Subject: balancing arms for the housing lines

We are fitting out the halls of one customer, a maker of die-cast motor housings. We need a pneumatic balancing manipulator arm: on its own floor column, guided by hand by one operator, with a clamp that grips the housing and tilts it. Two people lift the housings today. We expect to take 60 arms a year.

The housing's flange is 440 x 312 mm and 23 mm thick. Four ears at its corners stand out 20 mm from the short ends, each 44 mm wide. It is 180 mm high, with its centre of mass about 70 mm below the flange's top. It weighs 14 kg bare and up to 100 kg fully fitted, and runs in batches of one weight.

Its underside must reach from pallets at 150 mm to fixtures at 950 mm, anywhere between 0.8 and 1.9 m from the column and over 270 degrees. Some stations need it turned by 90 degrees and stood on its long edge in a rack. We build the racks to suit you.

Moving a full load should take no more than 150 N by hand. Parked, it must stay put when pushed sideways with 100 N. If the air fails, nothing may drop or let go. Reckon with 300 lifts a day for ten years, in coolant mist and chips. EN 14238 applies.

The stations have air at 6 bar, up to 1,000 l/min each, and no electricity. Ducts hang at 3.7 m. The foot must stay within 700 mm square on a 200 mm concrete slab, and the arm under 500 kg.

We aim at about 15,000 euros an arm, ex works. We understand that you do plate, tube and sheet work, machining, welding and painting, and buy in castings, forgings, gears, mouldings, hardening and plating.

# The design

**What 100 kg at the end of the arm asks**

The worst case is the full load straight out from the column. 100 kg at 2.3 m gives 981 × 2.3 = 2.26 kN m, and I estimate that the arm's own weight adds about 2.0. I size column, mast and slew for 4.3 kN m.

The arm has to pass over racks and fixtures, so the load hangs from an overhead forearm on a rigid drop tube. A rope would be cheaper, but a housing turned by 90 degrees has its centre beside the tilt axis, and a rope can't hold that moment.

**Raising it without a heavy hand**

One way to lift is a carriage on the mast. With rollers 400 mm apart it would press them with 4.3 / 0.4 = 10.8 kN at top and bottom. Even at a rolling resistance of 0.005 that costs 108 N of the 150 N allowed. A parallelogram turns on bearings instead, and keeps the forearm level by itself, so I take that.

The links are 1,170 mm between pins, with the pins of each pair 160 mm apart, and swing 28 degrees each way: 2 × 1,170 × sin 28° = 1,099 mm of lift. The elbow stands 110 mm ahead of the links and the forearm is 1,020 mm. Reach is 2,300 mm with the links level, and 1,170 × cos 28° + 1,130 = 2,163 mm at both ends of the lift.

About 100 kg of arm hangs from the link ends when empty. With the load that is 2.0 kN × 1.17 m, and with the links' own weight about 2.4 kN m. A weight on the tail could carry the arm and leave only the load to the air. On a 365 mm tail it would need 100 × 1,170 / 365 = 320 kg, which breaks the 500 kg limit. So air carries everything.

The cylinder stands behind the mast and pulls the tail down, clear of the folding forearm. A 125 bore with a 32 rod pulls 6.9 kN at 6 bar, or 2.5 kN m: nothing in hand for valves and hoses. A 160 bore with a 40 rod pulls 18,850 mm² × 0.6 = 11.3 kN, or 4.1 kN m. The arm floats at about 1.9 bar empty and 3.6 bar with 100 kg. The cylinder leans as the tail swings, which leaves it 4% weak at the top of the lift. That puts some 80 N on the operator's hand, before friction.

A separate rod with polyurethane buffers limits the lift, so the piston never reaches its end covers.

**Tubes, plates and welds**

At 60 a year and this price I don't want patterns or dies. Nearly all the structure is laser-cut plate, pipe and tube, welded and painted. Machining is kept mainly to bearing seats, pin holes and mating faces. The register in the column's flange is cut before welding, because the finished column doesn't fit our machines.

Column and mast are 165.1 mm pipe. The column's 7.9 mm wall sees 4.3 kN m / 147,000 mm³ = 29 MPa, and the mast's 4.8 mm wall 46 MPa at its foot. The lower link is 82.55 × 50.8 × 5 tube. Where the tail plates end it carries 2.0 kN × 0.97 m / 24,400 mm³ = 80 MPa, plus about 10 MPa of thrust from the head.

The forearm is 60.3 mm square. At the flange's rim it carries about 1.5 kN m. A 3 mm wall would give 127 MPa beside a weld that is loaded at every lift; 6.35 mm gives 73 MPa.

**Joints that turn by hand**

Slew, elbow and swivel have no drives. Each runs on two opposed taper roller bearings behind a lip seal, which keeps coolant out and lets the play be set to nearly nothing. At the slew the bearings are 188 mm apart and take 4.3 / 0.188 = 23 kN each, about an eighth of a 30216's static rating. At the elbow, 1.66 kN m over 100 mm gives 16.6 kN, about a fifth of a 32010's. The spindles are 42CrMo4, bought quenched and tempered.

The slew's stops are screws in a ring of twelve holes, so each station can set its own sector in steps of 30 degrees. Two screws in neighbouring holes leave 302 degrees. Elbow and swivel turn 300.

For parking, one floating caliper design serves both slew and elbow, which saves a second set of parts. Its cylinder presses with 1,800 N. At a friction of 0.4 on two faces and 188 mm radius it holds 1,800 × 0.4 × 2 × 0.188 = 270 N m, and at the elbow's 115 mm, 165 N m.

**Holding and turning the housing**

Gripping the flange by friction would make the load depend on air pressure. Instead, four teeth slide under the ears and the weight rests on them. With the jaws shut, each tooth reaches 13 mm under its ear. They open 25 mm each, and bevelled locators find a housing that lies 12 mm off. The jaws run on profile rails and shut on their cylinders' own ends, so the housing isn't squeezed.

The tilt axis is 177 mm above the load's centre. Turned by 90 degrees, the load asks 981 × 0.177 = 174 N m, and the clamp adds its own weight. A 63 bore cylinder pushes 1,870 N on a lever of 122 mm there, about 225 N m.

**Air that stays where it is**

With no electricity, all logic is air valves; the main ones sit in a box on the mast. Blocking valves on the lift and tilt cylinders trap their air. If the lift's hose tears while they are open, a burst valve in the cylinder's port throttles the outflow to a 2.5 mm bleed, so the load sinks slowly. Under 4.5 bar, or with the stop button in, the blocking valves shut, the jaws stay as they are and both brakes go on. The higher balance pressure is selected only while both jaws feel an ear. The jaws open only with two buttons held, the lift cylinder under 1.5 bar, which is less than the empty arm needs, and the housing standing on something.

The tail moves at 159 mm/s at full lifting speed: 0.0189 m² × 0.159 m/s = 180 l/min, or about 830 l/min of free air at 3.6 bar. A wrapped bundle of tubes climbs the mast, follows the upper link, loops round the elbow and runs down to the clamp and the handle's console. The clamp's tubes hang in slack loops for the tilt.

**Putting it up and keeping it going**

The column is anchored first. The slew unit, closed and set on the bench, is bolted on, then mast, bracket and head. Each link pivot is also closed on the bench, with a spacer ground to its own pair of bearings, so on site it only needs its pin and two caps. Lift cylinder, elbow, forearm, drop tube, clamp, handle, tilt cylinder and control box follow, then hoses and pressure settings. For service, the arm is first lowered until it rests, or propped if it can't be lowered; then the dump valve is locked, the receiver drained and each trapped cylinder bled by its own button.

**Check against the brief**

- Reach 0.8 to 1.9 m: met, from about 650 mm with the forearm folded to 2,163 mm, each at its worst height.
- Underside from 150 to 950 mm: met, from the floor to 1,064 mm.
- 270 degrees: met, 302. Tilt 90 degrees: met in travel; with a full load and the clamp's own weight it needs over 5 of the 6 bar, so that is to be tested.
- Hand force 150 N: to be tested. The lean takes 80 N and cylinder friction comes on top.
- Parked against 100 N: missed for a push beside the drop tube, since the swivel has no brake and the clamp turns. At the tube itself the slew holds 270 / 2.3 = 117 N at 6 bar. The lining's friction in coolant mist is to be tested. The swivel needs a brake too, and all three must be sized for 100 N at the handle's far end.
- Air failure: missed, since the brakes are held on by trapped air and a leak frees them in time. Springs must put them on and air take them off, probably with bigger cylinders; their size is to be worked out. The valves trap lift, tilt and jaws, but a torn lift hose lets the load sink slowly; to be tested.
- 300 lifts a day for ten years, mist and chips: to be tested. Before that, the welds' fatigue is to be worked out for up to 300 × 365 × 10 = 1.1 million lifts.
- EN 14238: missed while the arm can be thrown up or rise by itself, as told below; the rest is to be tested.
- Air 1,000 l/min: met, about 830.
- Ducts at 3.7 m: met, 3,345 mm with the arm fully up.
- Foot 700 mm: met, 600. Over one side, the far three of eight M16 anchors pull 4.3 / 0.555 = 7.7 kN together, bonded 125 mm deep in the 200 mm slab.
- Mass 500 kg: to be weighed. I estimate about 430, which leaves 70 for the third brake, the rod lock and the bigger brake cylinders.
- 15,000 euros: not costed. Laser-cut plate, stock tube and the shared caliper serve it; the added safety parts don't.

Some weak spots remain. The lift has no brake: if 100 kg broke off the shut teeth, the trapped air could throw the arm up at an estimated 1.5 m/s. Its cylinder needs a spring-closed rod lock that trips on overspeed, and a longer mast on a shorter column to make room for it; grip and reaction time are to be worked out and tested. A bare housing lifted at the full-load setting rises by itself until the regulator is reset. Rod lock and blocking valve must open only while a lever on the handle is held, so that letting go stops this rise, and the sinking after a torn hose. How the lever fits in with the two-button release is to be worked out, because with the rod lock shut a low pressure no longer shows that the arm rests. The parked clamp can still turn about the drop tube. The operator must turn the handle clear of the column as the forearm folds. If he is late, the column meets the handle's side, and I reckon that a gloved hand stands some 40 mm out from the tube there. So a bumper of bent 4.76 mm plate, 90 mm high, is welded outside each grip and leaves the hand 52 mm. A hand on the handle's far bar isn't covered, so that bar needs a bumper of its own. A turned housing can't stand on a flat floor, because the clamp lands first; the rack's rails must pass between the locators.

The model below still lacks the new brakes, the rod lock with its longer mast and shorter column, the lever and the far bar's bumper. I won't release it until all four are in.

design.py (build123d, millimetres) builds the pieces and their assembly, and ends with product, the parts list, where each made piece names the folder of its shop programs. Its other words: bodies: what moves as one, the first standing still; joins: how the copies of a body hold; joints: a tree, each at 0 in the pose drawn; stops: copies that meet at the end of a range; loops: pins that close a linkage; cables: drawn only; order: each copy with the way it comes from, and how far; show: about six seconds of the product at work; stands: false if it is held, hung or bolted down; mounted: what a wall, door or bench holds; yearly: how many are made in a year; spec: the ratings, loads, sizes and flows of such a product; drives: what moves each axis; tools: tool points with their payload; tolerances: datums, sizes and fits that matter, by piece. Part 1 of 5:

FILE: design.py
"""Pneumatic balancing manipulator: column, slewing mast, parallelogram arm, forearm, drop tube and tilting clamp."""

import math
from functools import cache

from build123d import *


# ---------------------------------------------------------------- stock and threads
SHEET, PANEL, CHASSIS = 1.52, 1.9, 2.28
T5, T6, T8, T10, T13, T16, T19 = 4.76, 6.35, 7.94, 9.53, 12.7, 15.88, 19.05
PITCH = {4: 0.7, 5: 0.8, 6: 1, 8: 1.25, 10: 1.5, 12: 1.75, 14: 2, 16: 2}
CORE = {5: 4.2, 6: 5, 8: 6.8, 10: 8.5, 12: 10.2}
HEAD = {5: 8.5, 6: 10, 8: 13, 10: 16, 12: 18, 16: 24}  # ISO 4762 heads
CLEAR = {4: 4.5, 5: 5.5, 6: 6.6, 8: 9, 10: 11, 12: 13.5, 14: 15.5, 16: 18}
SINK = {6: 13.4, 8: 17.9, 10: 22.4}  # ISO 10642 heads
FLATS = {4: 7, 8: 13, 10: 16, 12: 18, 14: 21, 16: 24, 20: 30, 36: 55}
NUT_H = {4: 3.2, 8: 6.8, 10: 8.4, 12: 10.8, 14: 12.8, 16: 14.8}
LEAD_IN = 0.8
WELD_PLAY = 0.4  # on the diameter of a cut hole that is welded round a tube
REGISTER_PLAY = 0.5  # on the diameter of a register that is cut before its flange is welded
RELIEF_W = 4.15

# ---------------------------------------------------------------- pose
BASE_TURN, LIFT, ELBOW_TURN, TOOL_TURN = 34, 12, -78, -36
LIFT_LIMIT, SWING = 28, 150

# ---------------------------------------------------------------- column
BASE_W, BASE_CORNER, ANCHOR_PITCH, PIPE_D, COLUMN_L = 600, 25, 255, 165.1, 1100
BASE_VENT, COLUMN_WALL, FLANGE_BORE = 60, 7.938, 150
GUSSET_W, GUSSET_H, GUSSET_TOP, GUSSET_SNIPE = 225, 345, 24, 18
FLANGE_D, FLANGE_R = 278, 120
FLANGE_ANGLES = [22.5 + 45 * k for k in range(8)]
RIB_W, RIB_H, RIB_TOE = 52, 105, 14
COLUMN_TOP = T19 + COLUMN_L + T16

# ---------------------------------------------------------------- slew unit
# taper roller bearings: bore, outside, width, inner ring, outer ring, roller, rollers, contact angle
SLEW_BEARING = (80, 140, 28.25, 26, 22, 14.1, 21, 16)  # 30216
ELBOW_BEARING = (50, 80, 20, 20, 15.5, 7, 24, 16)  # 32010
SWIVEL_BEARING = (40, 68, 19, 19, 14.5, 6.6, 22, 14)  # 32008
PIVOT_BEARING = (30, 55, 17, 17, 13, 5.9, 19, 16)  # 32006
HOUSING_D, HOUSING_H = 158.75, 228
HOUSING_WAIST, SPIGOT_H, SLEW_GAP = 126, 8, 3
HOUSING_NECK = 156  # the disc is welded down on the shoulder that this leaves
SLEW_HEAD_D, SLEW_HEAD_H, SLEW_SHOULDER_D, SLEW_PILOT_D = 120, 36, 98, 50
SLEW_SEATS, SLEW_END, SLEW_SCREW_R, SLEW_TAP = (40, 228), 250, 48, 22  # down from the spindle's face
# locknuts KM16, KM10 and KM6: thread, pitch, outside, height, washer, tab
SLEW_NUT, ELBOW_NUT, SWIVEL_NUT = (80, 2, 105, 15, 1.75, 10), (50, 1.5, 70, 11, 1.25, 6), (30, 1.5, 45, 7, 1.25, 5)
KEYWAY_DEPTH, SEAT_FIT, HOUSING_FIT = 3.5, 0.02, 0.04  # the seats of the inner rings are m5, those of the outer rings P7
SLEW_SEAL_W, SEAL_W = 13, 8
SLEW_DISC_D, SLEW_STOP_R = 450, 144
STOP_HOLE_ANGLES = [FLANGE_ANGLES[0] + 30 * k for k in range(12)]
FINGER_R, FINGER_W, FINGER_H, FINGER_LAND = 140, 44.45, 127, 7
SLEW_PLATE_Z = COLUMN_TOP + HOUSING_H + SLEW_GAP

# ---------------------------------------------------------------- brakes: one caliper for both discs, from the disc's top face
BRAKE_H, SLEW_PAD_R, ELBOW_PAD_R = 123.5, 188, 115
PAD_D, PAD_H, PAD_WEAR, PAD_GAP, CALIPER_FLOAT = 38, 12.7, 3, 2, 2
CALIPER_W, CALIPER_IN, CALIPER_NOSE, CALIPER_OUT, CALIPER_TOP = 90, 40, 21, 90, 45
GUIDE_D, GUIDE_PLAY, GUIDES = 20, 0.12, [(55, -28), (55, 28)]
GUIDE_COLLAR, GUIDE_STUD = (31.75, 8), (14, 27)  # diameter and height; drawn up to 48 kN the collar stays shut to 235 N m, and a slipping brake asks 190 at most
CALIPER_FLOOR = -(T10 + CALIPER_FLOAT + PAD_H)
SHOE_H, SHOE_BORE, SHOE_PLAY = 39, 17, 0.08
SHOE_BUSH = (40, 44, 40)  # ISO 3547: bore, outside, length; with both pads worn out 29 of the shoe are still in it
SHOE_GUIDE_D, SHOE_GUIDE_LOW, DRIVER_HOLE = 53.975, 14, 14
# compact cylinders to ISO 21287: side, length, hole pitch, the holes' thread, rod, rod's stand-out, rod's thread, its depth
BRAKE_CYLINDER, JAW_CYLINDER = (75.5, 59, 56.5, 8, 16, 8, 10, 16), (54.5, 70, 38, 6, 12, 7, 8, 16)
PORT_IN = 8.2
SLEW_ARM_IN, SLEW_ARM_OUT, SLEW_ARM_W = 85, 272, 130
SLEW_DISC_Z = SLEW_PLATE_Z - T10 - BRAKE_H
DISC_SEAT = SLEW_DISC_Z - T10 - COLUMN_TOP

# ---------------------------------------------------------------- mast and cylinder bracket
MAST_L = 970
MAST_WALL, HEAD_BORE = 4.8, 60
MAST_Z = SLEW_PLATE_Z + T19 + T16
HEAD_ANGLES = [14, 60, 120, 166, 194, 240, 300, 346]
SHELF_H, SHELF_W, SHELF_OUT, OUTRIGGER_OUT = 104, 100, 225, 435
WEB_IN, WEB_FOOT, OUTRIGGER_IN, OUTRIGGER_LOW = math.sqrt(PIPE_D ** 2 - T13 ** 2) / 2, 138, 90, 15
WEB_BOLTS = [(-x, z) for x in (107, 160) for z in (50, 85)]
WEB_SLOT, WEB_SHIM = T13 + SHEET, (80, 60)  # the shim is picked from 0.76 to 2.28 to fill the slot as welded and painted
LUG_W, LUG_H, LUG_R, LUG_X = 66, 53, 28, (-380, -190)
CYLINDER_PIN_D, PIN_PLAY = 25, 0.05
CHEEK_W, CHEEK_H, CHEEK_CORNER, PIN_H, PIN_SPACING = 200, 452, 45, 153, 160
CHEEK_TIES, CHEEK_HOLES, CHEEK_HOLE_D = [(-60, 388), (72, 428)], [(-65, 215), (65, 215)], 10
CHEEK_RIB_X, CHEEK_RIB_W, CHEEK_RIB_H, CHEEK_RIB_TOP = 38, 64, 292, 8
TIE_D = 15.875
CHEEK_Z = MAST_Z + MAST_L + 2 * T16
PIN_Z = CHEEK_Z + PIN_H

# ---------------------------------------------------------------- parallelogram
LINK_L, LINK_H, LINK_W, TUBE_FILLET = 1170, 82.55, 50.8, 3  # a tube's corners have this radius inside
LINK_END, LINK_WALL, FOREARM_WALL, DROP_WALL = 40, 5, T6, 3
BOSS_D, BOSS_L, BOSS_WAIST, FORK_PLAY, SEAL_GAP = 69.85, 89, 49, 2, 0.5
SPACER_D, SPACER_STEP = 47.625, (35, 3.5)  # diameter and length of the step at each end, which leaves a 32006 the room for its cage
PIVOT_PLAY, SPACER_STOCK = 0.04, 0.43  # a pivot's end play, and the fitting stock on each face of its spacer
CAP_D, CAP_H, PIN_TAP = 38, 6, 17
PIVOT_CAP_D, PIVOT_SLEEVE_D, PIVOT_FLOAT = 40, 35, 0.5  # a pivot cap's sleeve passes the cheek, and its flange stands clear of it
TAIL_L, TAIL_H, TRUNNION_AT, TAIL_LAP, TAIL_TAPER, TAIL_NOSE = 365, 92, 235, 200, 60, 66
FORK = BOSS_L / 2 + FORK_PLAY  # half the room between two cheeks
CONE_BACK, PIVOT_CAP_AT = BOSS_L / 2 - SEAL_W - SEAL_GAP, FORK + T13 + PIVOT_FLOAT  # from the link's middle
PIVOT_PIN_L, CYLINDER_PIN_L, TRUNNION_L = 2 * PIVOT_CAP_AT - 2, LINK_W + 2 * T13 + 0.4, LINK_W + 2 * T13 + 1.6

# Tie-rod cylinders with the hole patterns and rod threads of ISO 15552, its rear eyes MP6 and its rod eyes AP6. The lift's is of the short series.
LIFT_CYLINDER = dict(bore=160, stroke=400, length=515, side=175, cap=38, pitch=140, screw=16, rod=40, out=75, thread=(36, 2, 72), port=(20.96, 1.814),
                     collar=(62, 20), foot=20, seat=10, eye=55, ear=36, width=43, pin=35, reach=125, nut=18, rear_port=-1)
TILT_CYLINDER = dict(bore=63, stroke=225, length=346, side=75, cap=33, pitch=56.5, screw=8, rod=20, out=37, thread=(16, 1.5, 32), port=(16.66, 1.337),
                     collar=(45, 22), foot=11, seat=6.5, eye=32, ear=19, width=21, pin=16, reach=64, nut=8, rear_port=1)
EYE_BUSH_FLANGE, EYE_BUSH_FIT = (42, 3.5), 0.06  # two bushes, pressed in s6, fit each eye of the lift cylinder to its pin, and its fork shuts them in
LIMITER_Y, LIMITER_H, LIMITER_LUG_W, LIMITER_BASE, LIMITER_BASE_Y = 70, 32, 38, (175, 50), 62
LIMITER_D, LIMITER_BAR, LIMITER_L, LIMITER_START, LIMITER_THREADS = 16, 15.875, 505, 38, (200, 28)
ROD_END_H, ROD_END_W, ROD_END_TAP, JAM_NUT_H = 64, 21, 28, 8  # ISO 12240-4 K, M16
BUFFER_D, BUFFER_L, BUFFER_GRIP = 32, 25, 0.3  # the loaded arm at 25 degrees a second presses a buffer 8 in, with 6 kN
TRUNNION_D, TRUNNION_HOLE, TRUNNION_FLATS, TRUNNION_FLAT_L, LIMITER_BUSH = 31.75, 32, 24, 34, (18, 20)  # the buffers land on the flats
SIDE_PLAY = 0.5  # of an eye between its lugs
EYE_PIN_HEAD, EYE_PIN_TAP = (3, 4), 13  # how far the head stands out all round, and its height

# ---------------------------------------------------------------- elbow: heights from the disc's top face
ELBOW_X, ELBOW_DROP = 110, 65
NOSE_BACK, NOSE_TOP, NOSE_OUT, NOSE_H, NOSE_TIE = 50, 240, 195, 64, 224
NOSE_CREST, NOSE_WAIST, NOSE_SWEEP, NOSE_WINDOW_D, NOSE_WINDOW_Z = 32, (51, 170), (108, 101), 72, 16
BLOCK_BACK, BLOCK_FRONT, BLOCK_LOW, BLOCK_WAIST, BLOCK_TAP = 52, 66, 13.5, 72, 15
ELBOW_ARM_SCREWS, ELBOW_ARM_IN, ELBOW_ARM_OUT = [(54, -18), (54, 18)], 43, 192
ELBOW_HEAD_D, ELBOW_HEAD_H = 140, 18
ELBOW_PILOT_D, ELBOW_SHOULDER_D, ELBOW_SEATS, ELBOW_END = 40, 60, (24, 124), 140
ELBOW_DISC_D, DISC_SCREW_R, DISC_SCREW_ANGLES = 270, 42, (90, 210, 330)
DISC_DOWEL, DISC_DOWEL_R = (12, 24), 44  # two dowels take the torque of the stop and the brake
ELBOW_BOLT_R, ELBOW_BOLT_ANGLES = 57, (55, 90, 125, 235, 270, 305)
# A dog on the disc meets a buffer on the foot of the block's stop. The full load at 0.5 m/s presses it 5 in, with 5 kN and 340 N m
STOP_IN, STOP_OUT, STOP_TOP, STOP_CREST = 54, 84, 42, 74
CUSHION_H, CUSHION_SIDE, CUSHION_RIM = 12, 18, 6
DUST_CAP_H, CAP_WALL = 24, 1

# ---------------------------------------------------------------- forearm and swivel: heights from the forearm's middle
FOREARM_L, FOREARM_W, FOREARM_BACK = 1020, 60.325, 62
HUB_D, HUB_LOW, HUB_HIGH, HUB_WAIST = 82.55, -56, 40, 61
DOUBLER_D, DOUBLER_L, DOUBLER_W = 102, 130, 46
SWIVEL_SEATS, SWIVEL_END, SWIVEL_SHOULDER_D = (-45, 37), 58, 50
SWIVEL_HEAD_D, SWIVEL_HEAD_H, SWIVEL_GAP, SWIVEL_PILOT = 96, 12, 2, (30, 15)
SWIVEL_WASHER, SWIVEL_CAP_H = (66, 2.5, 48, 10), 34
SNAP_GROOVE, SNAP_BEAD, SNAP_WALL = (46.6, 3, 3), 0.5, 1.5  # diameter, height and width of the groove that holds the cap's bead
SWIVEL_STOP_R, STOP_PLATE_W = 62, 56  # the heads of M10 screws are the stops
SWIVEL_DISC_D, SWIVEL_FLANGE_D, SWIVEL_BOLT_R = 152, 102, 39
SWIVEL_FACE = HUB_LOW - SWIVEL_GAP - SWIVEL_HEAD_H

# ---------------------------------------------------------------- drop tube and handle: from the tilt axis, x along it, y away from the operator
DROP_L, DROP_W, FOOT_H = 1485, 50.8, 35
SHAFT_D, SHAFT_L, SHAFT_FLAT = 20, 130, (16, 1)
PILLOW_H, PILLOW_X, PILLOW_BOLTS, PILLOW_FOOT, PILLOW_RING_D = 33.3, 46, 95, 14, 28.2  # UCP204
CLAMP_PLATE, CLAMP_SCREWS = (90, 56), [(x, z) for x in (-33, 33) for z in (-15, 15)]
DOWEL_D, DOWEL_L, DOWEL_HOLE = 8, 14, 8.2  # pegs each bracket to the tube
LEVER_PIN, LEVER_FOOT, LEVER_R = (98, 126), (68, 125), 17
TILT_LUG_H, LEVER_H = LEVER_PIN[0] - DROP_W / 2 - T10, LEVER_PIN[1] + PILLOW_H
HANDLE_D, HANDLE_WALL, HANDLE_W, HANDLE_L, HANDLE_BEND = 25.4, 2, 570, 740, 60
HANDLE_Y, HANDLE_Z, HANDLE_SLOPE, HANDLE_LUG_X, COLLAR_R = 55, 325, 11, 16, 22
WIRE_D, MESH, GUARD_L, GUARD_H, GUARD_Y = 2, 19, 418, 133, 75
BUMPER_L, BUMPER_H, BUMPER_OUT, BUMPER_KNEE, BUMPER_BEND = 172, 90, 70, 50, 12  # from the grip's axis
BUMPER_LEG, BUMPER_AT = (-10, 24), 590  # the legs' lower and upper edge at the handle; the bumper's middle along it
CONSOLE, CONSOLE_TOP, BUTTON_D, BUTTON_PITCH = (300, 100, 85), 22, 22.3, 46
BUTTON_VALVE_H, BUTTON_PORTS, TILT_PORTS = 22, (-6, 6), (-12, 0, 12)
COLLAR_X, COLLAR_EDGE, COLLAR_LOW, COLLAR_SCREWS, COLLAR_TAP = 95, 23, 50, (-22, -40), 12
COVER_LIP, COVER_SCREW_Y, COVER_SCREW_H, CONSOLE_INLET, CLINCH_D = 20, 28, 12, 40, 5.4

# ---------------------------------------------------------------- clamp
TOP_PLATE_W, TOP_PLATE_Y, CORNER_POSTS = 146, (-85, 128), [(x, y) for x in (-61, 61) for y in (-73, 116)]
MAIN_TOP, MAIN_L, MAIN_W = -88, 470, 342
MAIN_HOLE_D, MAIN_HOLE_Y = 60, 120
MAIN_WINDOW, MAIN_WINDOW_X, MAIN_SLOT, MAIN_SLOT_AT = (86, 172), 119, (136, 28), (144, 137)
POST_D, SLEEVE_D = 22.225, 14.287
LOCATOR_W, LOCATOR_H, LOCATOR_X, END_LOCATOR_Y = 44, 52, (-160, 12), 85
LOCATOR_BEVEL, TOOTH_BEVEL = (10, 25), (6, 6)  # depth and length: they find a casting that lies 12 off
RAIL_L, RAIL_X, RAIL_Y, RAIL_PITCH, RAIL_H = 160, 155, 105, 60, 30  # profile rail 20 to ISO 12090
RAIL_SEAT_W, SEAT_DEPTH, SLIDE_SEAT_L = 20.2, 1.5, 90  # the seats of the rails and the carriages are milled after welding
CARRIAGE_X, CARRIAGE_HOLES, JAW_STROKE = 140, (50, 32), 25
JAW_X, JAW_TOP, JAW_BEAM, JAW_LEG_W, JAW_LEGS, JAW_AXIS_Z = 243, -34, -98, 44, (-172, -152), -52
SLIDE_IN, SLIDE_W = 100, 70
JAW_POST_X, JAW_POST_W, JAW_POST_TOP = 171, 64, -22
TOOTH_L, TOOTH_W, TOOTH_TOP, TOOTH_PITCH, TOOTH_TAP = 16, 38, -132, 18, 9
SENSOR, SENSOR_SCREWS, SENSOR_PORTS, PLUNGER_D = (44, 24, 28), [(-16, 0), (16, 0)], (-7, 7), 8  # part-present valve
PLUNGER_OUT = 7.5  # below the main plate; the valve switches at 2, with the casting within 5.5 of the plate, or 1.1 degrees out of parallel
SMALL_PORTS = (-6, 6)  # of the valves on the jaws, at the locators and on the tilt cylinder
JAW_VALVE, JAW_VALVE_LOW, JAW_VALVE_SCREWS = (26, 44, 28), 10, [(-7, 24), (7, 24)]  # from its plunger
JAW_PLUNGER = (141, -118)  # in the jaw's short leg, over the tooth
LOCATOR_VALVE_AT, LEVER_NOTCH, ROLLER_D, ROLLER_Z = (-53, 141), (18, 17), 12, -118
TILT_VALVE, TILT_VALVE_FOOT = (26, 18, 36), 6
CASTING, CASTING_EAR, HANG = (440, 312), (20, 44), 8  # the casting's flange, its ears for the teeth, and how far it hangs below the plate
LOAD_CENTRE = -177  # the casting's centre of mass
POST_L = -PILLOW_H - T8 - MAIN_TOP

# ---------------------------------------------------------------- control box: from its middle, x right, y up, z toward the door
BOX, BOX_Y, BOX_Z, DOOR_LIP, DOOR_GAP, BEND_R = (300, 400, 140), 110, 1732, 19, 1, 1.5
BOX_SCREWS, BOX_BAR, SADDLE_W = [(x, y) for x in (-110, 110) for y in (-150, 150)], (260, 40), 120
VALVE_PLATE, STANDOFF_L, SUPPLY_AT = (270, 350), 8, (106, -108)
MAIN_HOSE, LIFT_HOSE, INLET_THREAD, INLET_HOLES = 12, 16, (20, 1.5), (20.5, 40)  # the holes in the back and in the valve plate
LOCK_X, LOCK_CUT, LOCK_STUDS, STRIKE, HINGE_Y = -97, (24, 68), [(0, -40), (0, 40)], (22, 60), 125
BUNDLE_D, BUNDLE_X, BUNDLE_Z = 28, 100, 39
# the holes of the box's walls: wall, place along it, height over the back, diameter
BOX_OUTLETS = [("top", BUNDLE_X, BUNDLE_Z, 36), ("left", -112, 110, 36), ("bottom", -100, 100, 20)]
DUMP_CUT, DUMP_VALVE, DUMP_PORTS = ("right", 12, 100, BUTTON_D), (48, 40, 34), {"in": -12, "out": 12}
VALVE_H = 44
# valves: middle, size, and the place and the tube of each port
VALVES = {
    "Filter regulator": ((-92, -45), (56, 56, VALVE_H), {"in": (-16, -16, MAIN_HOSE), "out": (16, -16, MAIN_HOSE), "supply": (0, -21, 4)}),
    "Receiver": ((-30, 114), (190, 36, 4), {"in": (-60, 0, MAIN_HOSE), "restart": (-40, 0, 4), "empty": (-20, 0, 4), "loaded": (5, 0, 4), "lift": (35, 0, MAIN_HOSE), "island": (60, 0, 8)}),
    "Empty regulator": ((-28, 5), (50, 50, VALVE_H), {"in": (-15, -15, 4), "out": (15, -15, 4)}),
    "Loaded regulator": ((34, 5), (50, 50, VALVE_H), {"in": (-15, -15, 4), "out": (15, -15, 4)}),
    "Selector valve": ((-28, -62), (40, 68, VALVE_H), {"empty": (-10, 12, 4), "loaded": (10, 12, 4), "out": (10, -12, 4), "pilot": (-10, -12, 4)}),
    "Main regulator": ((42, -62), (62, 62, VALVE_H), {"pilot": (-18, 6, 4), "in": (16, 16, MAIN_HOSE), "out": (14, -10, LIFT_HOSE)}),
    "Lowering valve": ((-30, -137), (76, 44, VALVE_H), {"pilot": (30, 15, 4), "sense": (31, -4, 4), "in": (12, -6, LIFT_HOSE), "out": (-18, -4, LIFT_HOSE)}),
    "Release valve": ((46, -137), (56, 44, VALVE_H), {"sense": (8, -10, 4), "in": (0, 10, 4), "out": (16, 10, 4)}),
    "Restart valve": ((-92, 52), (56, 44, VALVE_H), {"in": (16, 10, 4), "pilot": (-14, -10, 4), "out": (2, -10, 4)}),
    "Valve island": ((BUNDLE_X, 0), (48, 150, VALVE_H), {"in": (0, 55, 8), "start": (10, 40, 4), "ready": (-12, 40, 4), "supply": (-12, 20, 4), "load": (-12, 4, 4),
                                                         "lower": (-12, -20, 4), "open": (0, -28, 4), "slack": (12, -20, 4), "run": (-12, -46, 4), "brake": (0, -60, 6)}),
}
RELIEF_PORT, FUSE_L = (13.16, 1.337), 36  # G1/4 in the receiver's end; the body of an air fuse
RECEIVER_D, GAUGED = 64, ("Filter regulator", "Empty regulator", "Loaded regulator")

LOW, HIGH = (Align.CENTER, Align.CENTER, Align.MIN), (Align.CENTER, Align.CENTER, Align.MAX)


def polar(radius, angles):
    return [(radius * math.cos(math.radians(a)), radius * math.sin(math.radians(a))) for a in angles]


def grid(dx, dy, x=0, y=0):
    return [(x + i * dx / 2, y + j * dy / 2) for i in (-1, 1) for j in (-1, 1)]


def subtended(width, radius):
    """The angle between two round stops that touch on one circle."""
    return 2 * math.degrees(math.asin(width / 2 / radius))


SWIVEL_STOP_ANGLE = 180 - SWING - subtended(HEAD[10], SWIVEL_STOP_R)
SWIVEL_STOPS = polar(SWIVEL_STOP_R, (90 - SWIVEL_STOP_ANGLE, 90 + SWIVEL_STOP_ANGLE))
RAIL_HOLES = [(s * (RAIL_X + k * RAIL_PITCH), y) for s in (1, -1) for y in (-RAIL_Y, RAIL_Y) for k in (-1, 0, 1)]
PILLOW_HOLES = grid(2 * PILLOW_X, PILLOW_BOLTS)
JAW_VALVE_HOLES = [(JAW_PLUNGER[0] + y, JAW_PLUNGER[1] + z) for y, z in JAW_VALVE_SCREWS]
LOCATOR_VALVE_HOLES = [(LOCATOR_VALVE_AT[0] + x, LOCATOR_VALVE_AT[1] + y) for x, y in SENSOR_SCREWS]
TOOTH_Y = MAIN_W / 2 - JAW_LEG_W / 2
TOOTH_SCREWS = [(y + k * TOOTH_PITCH / 2, TOOTH_TOP - T16 / 2) for y in (-TOOTH_Y, TOOTH_Y) for k in (-1, 1)]


def valve_feet(name):
    """The two screw holes of a valve, from its middle."""
    w, h, _ = VALVES[name][1]
    return [(6 - w / 2, h / 2 - 6), (w / 2 - 6, h / 2 - 6 if name in GAUGED else 6 - h / 2)]


VALVE_HOLES = [(VALVES[name][0][0] + x, VALVES[name][0][1] + y) for name in VALVES for x, y in valve_feet(name)]


# ================================================================ features
def holes(points, d):
    """Round holes in the open sketch."""
    with Locations(*points):
        Circle(d / 2, mode=Mode.SUBTRACT)


def round_step(d, z0, z1, mode=Mode.ADD):
    """A cylinder on the z axis of the open part."""
    with Locations((0, 0, min(z0, z1))):
        Cylinder(d / 2, abs(z1 - z0), align=LOW, mode=mode)


def bore(d, z0, z1):
    round_step(d, z0, z1, Mode.SUBTRACT)


def relief(d, pitch, z0, z1):
    """The groove in which a thread runs out."""
    bore(d + 1, z0, z1)
    round_step(d - 1.6 * pitch, z0, z1)


def tapped(places, d, depth):
    """Blind tapped holes, drilled three pitches deeper; z of each place points out of the face."""
    with Locations(*places):
        Cylinder(d / 2, depth, align=HIGH, mode=Mode.SUBTRACT)
        Cylinder(CORE[d] / 2, depth + 3 * PITCH[d], align=HIGH, mode=Mode.SUBTRACT)


def countersunk(points, z, d):
    with Locations(*[(x, y, z) for x, y in points]):
        CounterSinkHole(CLEAR[d] / 2, SINK[d] / 2, counter_sink_angle=90)


def rims(part, *where):
    """The circular edges at each (diameter, z)."""
    return [e for e in part.edges().filter_by(GeomType.CIRCLE)
            if math.hypot(e.arc_center.X, e.arc_center.Y) < 0.01 and any(abs(2 * e.radius - d) < 0.01 and abs(e.arc_center.Z - z) < 0.01 for d, z in where)]


def corners(sketch, *points):
    return [v for v in sketch.vertices() if any(math.hypot(v.X - x, v.Y - y) < 0.01 for x, y in points)]


def both_ends(length):
    return [Pos(0, 0, length / 2), Pos(0, 0, -length / 2) * Rot(180, 0, 0)]


def ring_plate(outside, inside, thickness, *patterns):
    """A round plate with a bore and patterns of (points, diameter)."""
    with BuildPart() as plate:
        with BuildSketch():
            Circle(outside / 2)
            holes([(0, 0)], inside)
            for points, d in patterns:
                holes(points, d)
        extrude(amount=thickness)
    return plate.part


def rect_plate(width, height, thickness, corner, *patterns):
    with BuildPart() as plate:
        with BuildSketch():
            RectangleRounded(width, height, corner)
            for points, d in patterns:
                holes(points, d)
        extrude(amount=thickness)
    return plate.part


def eye_plate(base, height, radius, hole, thickness):
    """A lug that stands on y = 0 between base[0] and base[1], with its eye at (0, height)."""
    with BuildPart() as lug:
        with BuildSketch():
            flanks = []
            for x, side in zip(base, (1, -1)):
                angle = math.atan2(-height, x) - side * math.acos(radius / math.hypot(x, height))
                flanks.append((radius * math.cos(angle), height + radius * math.sin(angle)))
            with BuildLine():
                Polyline(flanks[0], (base[0], 0), (base[1], 0), flanks[1])
                ThreePointArc(flanks[1], (0, height + radius), flanks[0])
            make_face()
            holes([(0, height)], hole)
        extrude(amount=thickness)
    return lug.part


def sleeve(outside, inside, length, edge=0.5):
    with BuildPart() as piece:
        round_step(outside, 0, length)
        bore(inside, 0, length)
        chamfer(rims(piece, (outside, 0), (outside, length)), edge)
    return piece.part


def plain_pin(d, length):
    """Centred on the origin, tapped at both ends."""
    with BuildPart() as pin:
        Cylinder(d / 2, length)
        chamfer(pin.edges().filter_by(GeomType.CIRCLE), LEAD_IN)
        tapped(both_ends(length), 8, PIN_TAP)
    return pin.part


def headed_pin(d, length):
    """Its head bears on z = 0; the far end is tapped."""
    head_d, head_h = d + 2 * EYE_PIN_HEAD[0], EYE_PIN_HEAD[1]
    with BuildPart() as pin:
        round_step(head_d, -head_h, 0)
        round_step(d - PIN_PLAY, 0, length)
        chamfer(rims(pin, (d - PIN_PLAY, length), (head_d, -head_h)), LEAD_IN)
        tapped([Pos(0, 0, length)], 6, EYE_PIN_TAP)
    return pin.part


def box_section(width, height, wall):
    with BuildSketch(Plane.YZ) as section:
        RectangleRounded(width, height, wall + TUBE_FILLET)
        RectangleRounded(width - 2 * wall, height - 2 * wall, TUBE_FILLET, mode=Mode.SUBTRACT)
    return section.sketch


def bevel(end, top, size, width):
    """Slopes the top face of the open part down to its end at y = end; size is the depth and the length."""
    with BuildSketch(Plane.YZ) as wedge:
        Polygon((end, top - size[0]), (end + size[1], top), (end, top), align=None)
    extrude(wedge.sketch, amount=width, both=True, mode=Mode.SUBTRACT)


WALLS = {"right": 0, "top": 90, "left": 180, "bottom": 270}


def tray(size, thickness, cuts=(), walls=WALLS):
    """A folded tray: its floor's outside on z = 0, its walls up to size[2]. cuts: (wall, place along x or y, height, diameter)."""
    width, height, depth = size
    fold = BEND_R + thickness
    flat_w, flat_h = width - 2 * fold * ("left" in walls), height - 2 * fold * ("top" in walls)
    with BuildPart() as piece:
        Box(flat_w, flat_h, thickness, align=LOW)
        for wall in walls:
            out, span = (width / 2, flat_h) if wall in ("left", "right") else (height / 2, flat_w)
            with BuildSketch(Plane.XZ.rotated((0, 0, WALLS[wall]))):
                with Locations((out - fold, fold)):
                    Circle(fold)
                    Circle(BEND_R, mode=Mode.SUBTRACT)
                    Rectangle(fold, fold, align=(Align.MIN, Align.MAX), mode=Mode.INTERSECT)
                with Locations((out, fold)):
                    Rectangle(thickness, depth - fold, align=(Align.MAX, Align.MIN))
            extrude(amount=span / 2, both=True)
        for wall, along, up, d in cuts:
            with Locations(on_wall(size, wall, along, up)):
                Cylinder(d / 2, thickness, align=HIGH, mode=Mode.SUBTRACT)
    return piece.part


def on_wall(size, wall, along, up):
    """A place on the outside of a tray's wall, z pointing out."""
    (x, y), = polar(1, [WALLS[wall]])
    origin = (x * size[0] / 2, along, up) if wall in ("left", "right") else (along, y * size[1] / 2, up)
    return Plane(origin, x_dir=(0, 0, 1), z_dir=(x, y, 0)).location


# ================================================================ column
ANCHORS = [(x, y) for x in (-ANCHOR_PITCH, 0, ANCHOR_PITCH) for y in (-ANCHOR_PITCH, 0, ANCHOR_PITCH) if x or y]
FLANGE_BOLTS, HEAD_BOLTS = polar(FLANGE_R, FLANGE_ANGLES), polar(FLANGE_R, HEAD_ANGLES)
SLEW_SCREWS = polar(SLEW_SCREW_R, range(0, 360, 45))


@cache
def make_base_plate():
    return rect_plate(BASE_W, BASE_W, T19, BASE_CORNER, (ANCHORS, CLEAR[16]), ([(0, 0)], BASE_VENT))


def pipe(wall, length):
    with BuildPart() as tube:
        round_step(PIPE_D, 0, length)
        bore(PIPE_D - 2 * wall, 0, length)
    return tube.part


@cache
def make_column():
    return pipe(COLUMN_WALL, COLUMN_L)


def rib(width, height, toe, top, thickness):
    with BuildPart() as piece:
        with BuildSketch():
            Polygon((0, 0), (width, 0), (width, toe), (top, height), (0, height), align=None)
        extrude(amount=thickness)
    return piece.part


@cache
def make_gusset():  # its heel is cut away to clear the column's weld
    with BuildPart() as gusset:
        add(rib(GUSSET_W, GUSSET_H, RIB_TOE, GUSSET_TOP, T10))
        bore(2 * GUSSET_SNIPE, 0, T10)
    return gusset.part


@cache
def make_flange_rib():
    return rib(RIB_W, RIB_H, RIB_TOE, T8, T8)


@cache
def make_pipe_flange():
    with BuildPart() as flange:
        add(ring_plate(FLANGE_D, FLANGE_BORE, T16, (FLANGE_BOLTS, CLEAR[14])))
        chamfer(rims(flange, (FLANGE_BORE, T16)), LEAD_IN)
    return flange.part


# ================================================================ slew unit
def outer_seat(bearing):
    return bearing[1] - HOUSING_FIT


def bearing_housing(outside, bearing, waist, z0, z1, shoulders):
    """A sleeve with a seat for an outer ring at each end."""
    with BuildPart() as housing:
        round_step(outside, z0, z1)
        bore(waist, z0, z1)
        seat = outer_seat(bearing)
        bore(seat, z0, shoulders[0])
        bore(seat, shoulders[1], z1)
        chamfer(rims(housing, (seat, z0), (seat, z1)), LEAD_IN)
    return housing.part


SLEW_SHOULDERS = (HOUSING_H + SLEW_GAP - SLEW_SEATS[1] + SLEW_BEARING[2], HOUSING_H + SLEW_GAP - SLEW_SEATS[0] - SLEW_BEARING[2])


@cache
def make_slew_housing():
    with BuildPart() as housing:
        add(bearing_housing(HOUSING_D, SLEW_BEARING, HOUSING_WAIST, -SPIGOT_H, HOUSING_H, SLEW_SHOULDERS))
        with BuildSketch():  # the spigot that centres it in the column's flange
            Circle(HOUSING_D)
            Circle((FLANGE_BORE - REGISTER_PLAY) / 2, mode=Mode.SUBTRACT)
        extrude(amount=-SPIGOT_H, mode=Mode.SUBTRACT)
        with BuildSketch(Plane.XY.offset(DISC_SEAT)):
            Circle(HOUSING_D)
            Circle(HOUSING_NECK / 2, mode=Mode.SUBTRACT)
        extrude(amount=HOUSING_H - DISC_SEAT, mode=Mode.SUBTRACT)
        chamfer(rims(housing, (FLANGE_BORE - REGISTER_PLAY, -SPIGOT_H), (HOUSING_NECK, HOUSING_H)), LEAD_IN)
    return housing.part


@cache
def make_housing_flange():
    return ring_plate(FLANGE_D, HOUSING_D + WELD_PLAY, T16, (FLANGE_BOLTS, CLEAR[14]))


@cache
def make_slew_disc():  # the stops can be set in any of its holes
    return ring_plate(SLEW_DISC_D, HOUSING_NECK + WELD_PLAY, T10, (polar(SLEW_STOP_R, STOP_HOLE_ANGLES), CLEAR[16]))


def bearing_seats(bearing, z0, z1):
    """A seat for an inner ring at each end, and between them a waist with a lead-in to each."""
    seat, waist, length = (bearing[0] + SEAT_FIT) / 2, bearing[0] / 2 - 0.5, math.copysign(bearing[3] + 2, z1 - z0)
    lead = math.copysign(2, length)
    with BuildSketch(Plane.XZ) as profile:
        Polygon((0, z0), (seat, z0), (seat, z0 + length), (waist, z0 + length + lead), (waist, z1 - length - lead), (seat, z1 - length), (seat, z1), (0, z1), align=None)
    revolve(profile.sketch, axis=Axis.Z)


def keyway(nut, z_end, z_stop):
    """The slot for a tab washer's tongue, open at the thread's end."""
    with Locations(Plane((nut[0] / 2 - KEYWAY_DEPTH, 0, z_end), x_dir=(0, 0, 1), z_dir=(1, 0, 0)).location):
        add(extrude(slot_sketch(2 * abs(z_stop - z_end), nut[5] + 1), amount=2 * KEYWAY_DEPTH, mode=Mode.PRIVATE), mode=Mode.SUBTRACT)


def slot_sketch(length, width):
    with BuildSketch() as slot:
        SlotCenterToCenter(length, width)
    return slot.sketch


SLEW_THREAD = (-SLEW_END, 2 - SLEW_SEATS[1])
ELBOW_THREAD = (ELBOW_END, ELBOW_SEATS[1] - 2)
SWIVEL_SEAT_END = SWIVEL_SEATS[1] - 3
SWIVEL_THREAD = (SWIVEL_END, SWIVEL_SEAT_END + RELIEF_W)
SWIVEL_NUT_Z = SWIVEL_SEATS[1] + SWIVEL_WASHER[3]


@cache
def make_slew_spindle():
    d, pitch = SLEW_NUT[:2]
    with BuildPart() as spindle:
        round_step(SLEW_PILOT_D - 0.05, 0, SPIGOT_H)
        round_step(SLEW_HEAD_D, -SLEW_HEAD_H, 0)
        round_step(SLEW_SHOULDER_D, -SLEW_SEATS[0], -SLEW_HEAD_H)
        round_step(d, -SLEW_END, SLEW_THREAD[1])
        bearing_seats(SLEW_BEARING, -SLEW_SEATS[0], SLEW_THREAD[1])
        relief(d, pitch, SLEW_THREAD[1], SLEW_THREAD[1] + RELIEF_W)
        chamfer(rims(spindle, (d, -SLEW_END), (SLEW_HEAD_D, -SLEW_HEAD_H)), 1.5)
        chamfer(rims(spindle, (SLEW_PILOT_D - 0.05, SPIGOT_H)), LEAD_IN)
        tapped([Pos(x, y) for x, y in SLEW_SCREWS], 12, SLEW_TAP)
        keyway(SLEW_NUT, *SLEW_THREAD)
    return spindle.part


@cache
def make_slew_plate():  # its ear carries the stop finger
    with BuildPart() as plate:
        with BuildSketch():
            Circle(FLANGE_D / 2)
            RectangleRounded(FINGER_R + FINGER_W / 2 + FINGER_LAND, FINGER_W + 2 * FINGER_LAND, 8, align=(Align.MIN, Align.CENTER))
            holes([(0, 0)], SLEW_PILOT_D)
            holes(FLANGE_BOLTS, CLEAR[14])
            holes(SLEW_SCREWS, CLEAR[12])
        extrude(amount=T19)
    return plate.part


@cache
def make_stop_finger():
    with BuildPart() as finger:
        Box(FINGER_W, FINGER_W, FINGER_H, align=HIGH)
    return finger.part


# ================================================================ brakes
ARM_BOLTS = polar(FLANGE_R, (FLANGE_ANGLES[0], FLANGE_ANGLES[-1]))
BRAKE_SCREWS = grid(BRAKE_CYLINDER[2], BRAKE_CYLINDER[2])
DRIVER_HOLES = [(x, y) for x, y in BRAKE_SCREWS if x > 0]


@cache
def make_slew_brake_arm():
    with BuildPart() as arm:
        with BuildSketch():
            half, knee = SLEW_ARM_W / 2, FLANGE_D / 2
            Polygon((SLEW_ARM_IN, -half), (knee, -half), (SLEW_ARM_OUT, -CALIPER_W / 2), (SLEW_ARM_OUT, CALIPER_W / 2), (knee, half), (SLEW_ARM_IN, half), align=None)
            holes(ARM_BOLTS, CLEAR[14])
            holes([(SLEW_PAD_R + x, y) for x, y in GUIDES], CLEAR[GUIDE_STUD[0]])
        extrude(amount=T10)
    return arm.part


@cache
def make_elbow_brake_arm():
    with BuildPart() as arm:
        with BuildSketch():
            with Locations(((ELBOW_ARM_IN + ELBOW_ARM_OUT) / 2, 0)):
                RectangleRounded(ELBOW_ARM_OUT - ELBOW_ARM_IN, 2 * FORK - 1, 6)
            holes(ELBOW_ARM_SCREWS, CLEAR[10])
            holes([(ELBOW_PAD_R + x, y) for x, y in GUIDES], CLEAR[GUIDE_STUD[0]])
        extrude(amount=T10)
    return arm.part


def caliper_plate(nose, centre_hole, *patterns):
    with BuildPart() as plate:
        with BuildSketch() as outline:
            with Locations(((CALIPER_OUT - nose) / 2, 0)):
                Rectangle(CALIPER_OUT + nose, CALIPER_W)
            fillet(outline.vertices().group_by(Axis.X)[0], 8)
            holes([(0, 0)], centre_hole)
            holes(GUIDES, GUIDE_D)
            for points, d in patterns:
                holes(points, d)
        extrude(amount=T10)
    return plate.part


@cache
def make_caliper_top():  # the cylinder is screwed on from below, which leaves it 10 under the arm; worn pads raise it 5
    return caliper_plate(CALIPER_IN, SHOE_GUIDE_D + WELD_PLAY, (BRAKE_SCREWS, CLEAR[8]))


@cache
def make_caliper_anvil():  # a driver reaches the cylinder's screws through it
    return caliper_plate(CALIPER_NOSE, 10, (DRIVER_HOLES, DRIVER_HOLE))


@cache
def make_shoe_guide():  # its bush takes the pad's drag, and the piston rod only pushes
    _, seat, length = SHOE_BUSH
    with BuildPart() as guide:
        add(sleeve(SHOE_GUIDE_D, seat, length))
        chamfer(rims(guide, (seat, 0), (seat, length)), LEAD_IN)
    return guide.part


@cache
def make_caliper_back():
    with BuildPart() as back:
        Box(CALIPER_TOP - CALIPER_FLOOR, CALIPER_W, T10, align=LOW)
    return back.part


GUIDE_L = BRAKE_H - CALIPER_FLOOR + T10


@cache
def make_guide_pin():  # its collar bears under the brake arm at z = 0
    (collar, collar_h), (stud, stud_h), d = GUIDE_COLLAR, GUIDE_STUD, GUIDE_D - GUIDE_PLAY
    with BuildPart() as pin:
        round_step(d, -GUIDE_L, 0)
        round_step(collar, -collar_h, 0)
        round_step(stud, 0, stud_h)
        relief(stud, PITCH[stud], 0, RELIEF_W)
        chamfer(rims(pin, (d, -collar_h)), 3)  # blends the pin into its collar
        chamfer(rims(pin, (d, -GUIDE_L), (stud, stud_h)), 1.2)
        tapped([Pos(0, 0, -GUIDE_L) * Rot(180, 0, 0)], 8, PIN_TAP)
    return pin.part


@cache
def make_brake_pad():  # its lining's face is z = 0; its track on the disc is masked and stays bare
    with BuildPart() as pad:
        round_step(PAD_D, -PAD_H, 0)
        bore(SINK[10], -PAD_WEAR, 0)
        countersunk([(0, 0)], -PAD_WEAR, 10)
    return pad.part


SHOE_FLOOR = CALIPER_TOP + T10 - BRAKE_CYLINDER[5] - PAD_GAP - PAD_H


@cache
def make_brake_shoe():  # the piston rod bottoms in its counterbore, and the cylinder centres on it before it is screwed tight
    with BuildPart() as shoe:
        add(sleeve(SHOE_BUSH[0] - SHOE_PLAY, CLEAR[10], SHOE_H, LEAD_IN))
        bore(SHOE_BORE, SHOE_FLOOR, SHOE_H)
    return shoe.part


# ================================================================ mast
@cache
def make_mast():
    return pipe(MAST_WALL, MAST_L)


@cache
def make_head_flange():
    return ring_plate(FLANGE_D, HEAD_BORE, T16, (HEAD_BOLTS, CLEAR[14]))


def saddle(reach, width, thickness):
    """A plate that is coped to the mast and stands out along +x."""
    with BuildPart() as plate:
        with BuildSketch():
            Rectangle(reach, width, align=(Align.MIN, Align.CENTER))
            holes([(0, 0)], PIPE_D + WELD_PLAY)
        extrude(amount=thickness)
    return plate.part


@cache
def make_shelf():
    return saddle(SHELF_OUT, SHELF_W, T13)


@cache
def make_box_saddle():
    return saddle(BOX_Y - T8, SADDLE_W, T8)


@cache
def make_box_bar():
    return rect_plate(*BOX_BAR, T8, 6, ([(x, 0) for x, y in BOX_SCREWS if y > 0], 8))


@cache
def make_shelf_web():
    with BuildPart() as web:
        with BuildSketch():
            tip = 3 - SHELF_OUT
            Polygon((-WEB_IN, 0), (-WEB_IN, SHELF_H), (tip, SHELF_H), (tip, SHELF_H - T10), (-WEB_FOOT, 0), align=None)
            holes(WEB_BOLTS, CLEAR[10])
        extrude(amount=T10)
    return web.part


@cache
def make_outrigger_web():  # the cylinder pulls its top edge against the shelf
    with BuildPart() as web:
        with BuildSketch():
            tip = 4 - OUTRIGGER_OUT
            Polygon((-OUTRIGGER_IN, OUTRIGGER_LOW), (-OUTRIGGER_IN, SHELF_H), (tip, SHELF_H), (tip + 6, OUTRIGGER_LOW + 47), (tip + 60, OUTRIGGER_LOW), align=None)
            holes(WEB_BOLTS, CLEAR[10])
        extrude(amount=T13)
    return web.part


SHIM_AT = [sum(values) / len(values) for values in zip(*WEB_BOLTS)]
SHIM_HOLES = [(x - SHIM_AT[0], z - SHIM_AT[1]) for x, z in WEB_BOLTS]


@cache
def make_web_shim():
    return rect_plate(*WEB_SHIM, WEB_SLOT - T13, 4, (SHIM_HOLES, CLEAR[12]))


@cache
def make_outrigger_shelf():
    return rect_plate(OUTRIGGER_OUT - SHELF_OUT - 4, SHELF_W, T13, 6)


@cache
def make_cylinder_lug():
    return eye_plate((-LUG_W / 2, LUG_W / 2), LUG_H, LUG_R, CYLINDER_PIN_D, T13)


MAST_PINS = [(0, PIN_H), (0, PIN_H + PIN_SPACING)]


@cache
def make_mast_cheek():
    with BuildPart() as cheek:
        with BuildSketch() as outline:
            Rectangle(CHEEK_W, CHEEK_H, align=(Align.CENTER, Align.MIN))
            fillet(outline.vertices().group_by(Axis.Y)[-1], CHEEK_CORNER)
            holes(MAST_PINS, PIVOT_SLEEVE_D)
            holes(CHEEK_TIES, CLEAR[8])
            holes(CHEEK_HOLES, CHEEK_HOLE_D)
        extrude(amount=T13)
    return cheek.part


@cache
def make_cheek_rib():
    return rib(CHEEK_RIB_W, CHEEK_RIB_H, RIB_TOE, CHEEK_RIB_TOP, T8)


@cache
def make_cheek_tie():  # it spaces the mast's cheeks while they are welded
    return plain_pin(TIE_D, 2 * FORK)


# ================================================================ parallelogram
@cache
def make_link_tube():
    with BuildPart() as tube:
        extrude(Pos(-LINK_END, 0, 0) * box_section(LINK_W, LINK_H, LINK_WALL), amount=LINK_L + 2 * LINK_END)
        with BuildSketch(Plane.XZ):
            with Locations((0, 0), (LINK_L, 0)):
                Circle((BOSS_D + WELD_PLAY) / 2)
        extrude(amount=LINK_W, both=True, mode=Mode.SUBTRACT)
    return tube.part


BOSS_SHOULDER = CONE_BACK - PIVOT_BEARING[2]
SPACER_END = BOSS_SHOULDER + PIVOT_PLAY / 2


@cache
def make_link_boss():
    return bearing_housing(BOSS_D, PIVOT_BEARING, BOSS_WAIST, -BOSS_L / 2, BOSS_L / 2, (-BOSS_SHOULDER, BOSS_SHOULDER))


@cache
def make_tail_plate():
    with BuildPart() as plate:
        with BuildSketch():
            half, knee = TAIL_H / 2, TAIL_LAP - TAIL_TAPER
            with BuildLine():
                Polyline((-TAIL_L, -half), (knee, -half), (TAIL_LAP, -TAIL_NOSE / 2), (TAIL_LAP, TAIL_NOSE / 2), (knee, half), (-TAIL_L, half))
                ThreePointArc((-TAIL_L, half), (-TAIL_L - half, 0), (-TAIL_L, -half))
            make_face()
            holes([(0, 0)], BOSS_D + WELD_PLAY)
            holes([(-TAIL_L, 0)], CYLINDER_PIN_D)
            holes([(-TRUNNION_AT, 0)], TRUNNION_HOLE)
        extrude(amount=T13)
    return plate.part


@cache
def make_pivot_pin():  # it ends 1 short of each cap's floor, so that the screws clamp the caps, the inner rings and the spacer
    return plain_pin(PIVOT_BEARING[0] - 0.03, PIVOT_PIN_L)


# The bearings' widths ask for 38.02 to 38.69. The spacer is turned to 38.9, and ground to the gap that is measured between its own two inner rings,
# plus 0.02 to 0.05 of end play. It is drawn as fitted to bearings of nominal width.
@cache
def make_pivot_spacer(stock=0):  # the boss's waist keeps it near the axis
    hole, end, body = PIVOT_BEARING[0] + 0.3, SPACER_END + stock, SPACER_END - SPACER_STEP[1]
    with BuildPart() as spacer:
        round_step(SPACER_STEP[0], -end, end)
        round_step(SPACER_D, -body, body)
        bore(hole, -end, end)
        chamfer(rims(spacer, (SPACER_D, -body), (SPACER_D, body)), LEAD_IN)
        chamfer(rims(spacer, (hole, -end), (hole, end)), LEAD_IN + stock)
    return spacer.part


PIVOT_SLEEVE_L = PIVOT_CAP_AT - CONE_BACK

@cache
def make_pivot_cap():  # its sleeve carries the pin in the cheek, runs in the seal and bears on the inner ring
    d = PIVOT_SLEEVE_D - PIN_PLAY
    with BuildPart() as cap:
        round_step(PIVOT_CAP_D, 0, CAP_H)
        round_step(d, -PIVOT_SLEEVE_L, 0)
        bore(PIVOT_BEARING[0], -PIVOT_SLEEVE_L, 0)
        bore(CLEAR[8], 0, CAP_H)
        chamfer(rims(cap, (PIVOT_CAP_D, CAP_H)), 1.5)
        chamfer(rims(cap, (d, -PIVOT_SLEEVE_L), (PIVOT_BEARING[0], -PIVOT_SLEEVE_L)), 0.6)
    return cap.part


@cache
def make_cylinder_pin():
    return plain_pin(CYLINDER_PIN_D - PIN_PLAY, CYLINDER_PIN_L)


@cache
def make_eye_bush():  # its flange bears on the eye at z = 0
    (flange, flange_h), d, length = EYE_BUSH_FLANGE, LIFT_CYLINDER["pin"] + EYE_BUSH_FIT, LIFT_CYLINDER["width"] / 2 - 0.5
    with BuildPart() as bush:
        round_step(flange, -flange_h, 0)
        round_step(d, 0, length)
        bore(CYLINDER_PIN_D + EYE_BUSH_FIT, -flange_h, length)
        chamfer(rims(bush, (d, length), (CYLINDER_PIN_D + EYE_BUSH_FIT, length), (CYLINDER_PIN_D + EYE_BUSH_FIT, -flange_h)), LEAD_IN)
    return bush.part


@cache
def make_trunnion():  # it turns greased in the tail plates; the limiter rod slides in its bush
    with BuildPart() as pin:
        add(plain_pin(TRUNNION_D, TRUNNION_L))
        with GridLocations(TRUNNION_FLATS + TRUNNION_D, 1, 2, 1):
            Box(TRUNNION_D, TRUNNION_D, TRUNNION_FLAT_L, mode=Mode.SUBTRACT)
        Cylinder(LIMITER_BUSH[0] / 2, 2 * TRUNNION_D, rotation=(0, 90, 0), mode=Mode.SUBTRACT)
    return pin.part


@cache
def make_limiter_rod():  # threaded at both ends, and plain where it slides
    with BuildPart() as rod:
        round_step(LIMITER_BAR, 0, LIMITER_L)
        chamfer(rod.edges().filter_by(GeomType.CIRCLE), 1)
    return rod.part


@cache
def make_pin_cap():
    with BuildPart() as cap:
        round_step(CAP_D, 0, CAP_H)
        bore(CLEAR[8], 0, CAP_H)
        chamfer(rims(cap, (CAP_D, CAP_H)), 1.5)
    return cap.part


@cache
def make_limiter_base():
    offset = LIMITER_BASE_Y - LIFT_CYLINDER["pitch"] / 2
    return rect_plate(*LIMITER_BASE, T16, 6, ([(s * LIFT_CYLINDER["pitch"] / 2, offset) for s in (-1, 1)], CLEAR[16]))


@cache
def make_limiter_lug():
    return eye_plate((-LIMITER_LUG_W / 2, LIMITER_LUG_W / 2), LIMITER_H, LEVER_R, LIMITER_D, T8)


EYE_GAP = ROD_END_W + 2 * SIDE_PLAY  # the limiter's eye and both of the tilt cylinder have one bore and one width
EYE_PIN_L = EYE_GAP + 2 * T8 + 0.6


@cache
def make_eye_pin():
    return headed_pin(TILT_CYLINDER["pin"], EYE_PIN_L)


# ================================================================ elbow
NOSE_PINS = [(0, 0), (0, PIN_SPACING)]
ELBOW_SHOULDERS = (ELBOW_SEATS[0] + ELBOW_BEARING[2], ELBOW_SEATS[1] - ELBOW_BEARING[2])
ELBOW_BOLTS, DISC_SCREWS = polar(ELBOW_BOLT_R, ELBOW_BOLT_ANGLES), polar(DISC_SCREW_R, DISC_SCREW_ANGLES)
DISC_DOWELS = polar(DISC_DOWEL_R, (0, 180))
ELBOW_FACE = -T10 - ELBOW_HEAD_H
STOP_LOW, CUSHION_FLANK = BLOCK_LOW - CUSHION_H, T16 / 2 + CUSHION_SIDE


@cache
def make_elbow_cheek():  # from the lower pin
    low = BLOCK_LOW - ELBOW_DROP
    with BuildPart() as cheek:
        with BuildSketch() as outline:
            with BuildLine():
                Polyline((NOSE_OUT, NOSE_H), (NOSE_OUT, low), (-NOSE_BACK, low), (-NOSE_BACK, NOSE_TOP), (NOSE_CREST, NOSE_TOP), NOSE_WAIST)
                ThreePointArc(NOSE_WAIST, NOSE_SWEEP, (NOSE_OUT, NOSE_H))
            make_face()
            fillet(corners(outline, (-NOSE_BACK, low), (-NOSE_BACK, NOSE_TOP), (NOSE_CREST, NOSE_TOP)), 18)
            holes(NOSE_PINS, PIVOT_SLEEVE_D)
            holes([(0, NOSE_TIE)], CLEAR[8])
            holes([(ELBOW_X, NOSE_WINDOW_Z)], NOSE_WINDOW_D)
        extrude(amount=T13)
    return cheek.part


@cache
def make_elbow_block():
    with BuildPart() as block:
        with Locations(((BLOCK_FRONT - BLOCK_BACK) / 2, 0, BLOCK_LOW)):
            Box(BLOCK_FRONT + BLOCK_BACK, 2 * FORK, BRAKE_H - BLOCK_LOW, align=LOW)
        bore(BLOCK_WAIST, BLOCK_LOW, BRAKE_H)
        seat = outer_seat(ELBOW_BEARING)
        bore(seat, BLOCK_LOW, ELBOW_SHOULDERS[0])
        bore(seat, ELBOW_SHOULDERS[1], BRAKE_H)
        chamfer(rims(block, (seat, BLOCK_LOW), (seat, BRAKE_H)), LEAD_IN)
        tapped([Pos(x, y, BRAKE_H) for x, y in ELBOW_ARM_SCREWS], 10, BLOCK_TAP)
    return block.part


@cache
def make_elbow_spindle():
    d, pitch = ELBOW_NUT[:2]
    with BuildPart() as spindle:
        round_step(ELBOW_PILOT_D - 0.05, ELBOW_FACE - SPIGOT_H, ELBOW_FACE)
        round_step(ELBOW_HEAD_D, ELBOW_FACE, -T10)
        round_step(ELBOW_SHOULDER_D, -T10, ELBOW_SEATS[0])
        bearing_seats(ELBOW_BEARING, ELBOW_SEATS[0], ELBOW_THREAD[1])
        round_step(d, ELBOW_THREAD[1], ELBOW_END)
        relief(d, pitch, ELBOW_THREAD[1] - RELIEF_W, ELBOW_THREAD[1])
        chamfer(rims(spindle, (d, ELBOW_END), (ELBOW_SHOULDER_D, ELBOW_SEATS[0])), 1.2)
        chamfer(rims(spindle, (ELBOW_PILOT_D - 0.05, ELBOW_FACE - SPIGOT_H)), LEAD_IN)
        with BuildSketch(Plane.XY.offset(ELBOW_FACE)):
            with Locations(*ELBOW_BOLTS):
                Circle(10 / 2)
            with Locations(*DISC_SCREWS):
                Circle(8 / 2)
            with Locations(*DISC_DOWELS):
                Circle(DISC_DOWEL[0] / 2)
        extrude(amount=ELBOW_HEAD_H, mode=Mode.SUBTRACT)
        keyway(ELBOW_NUT, *ELBOW_THREAD)
    return spindle.part
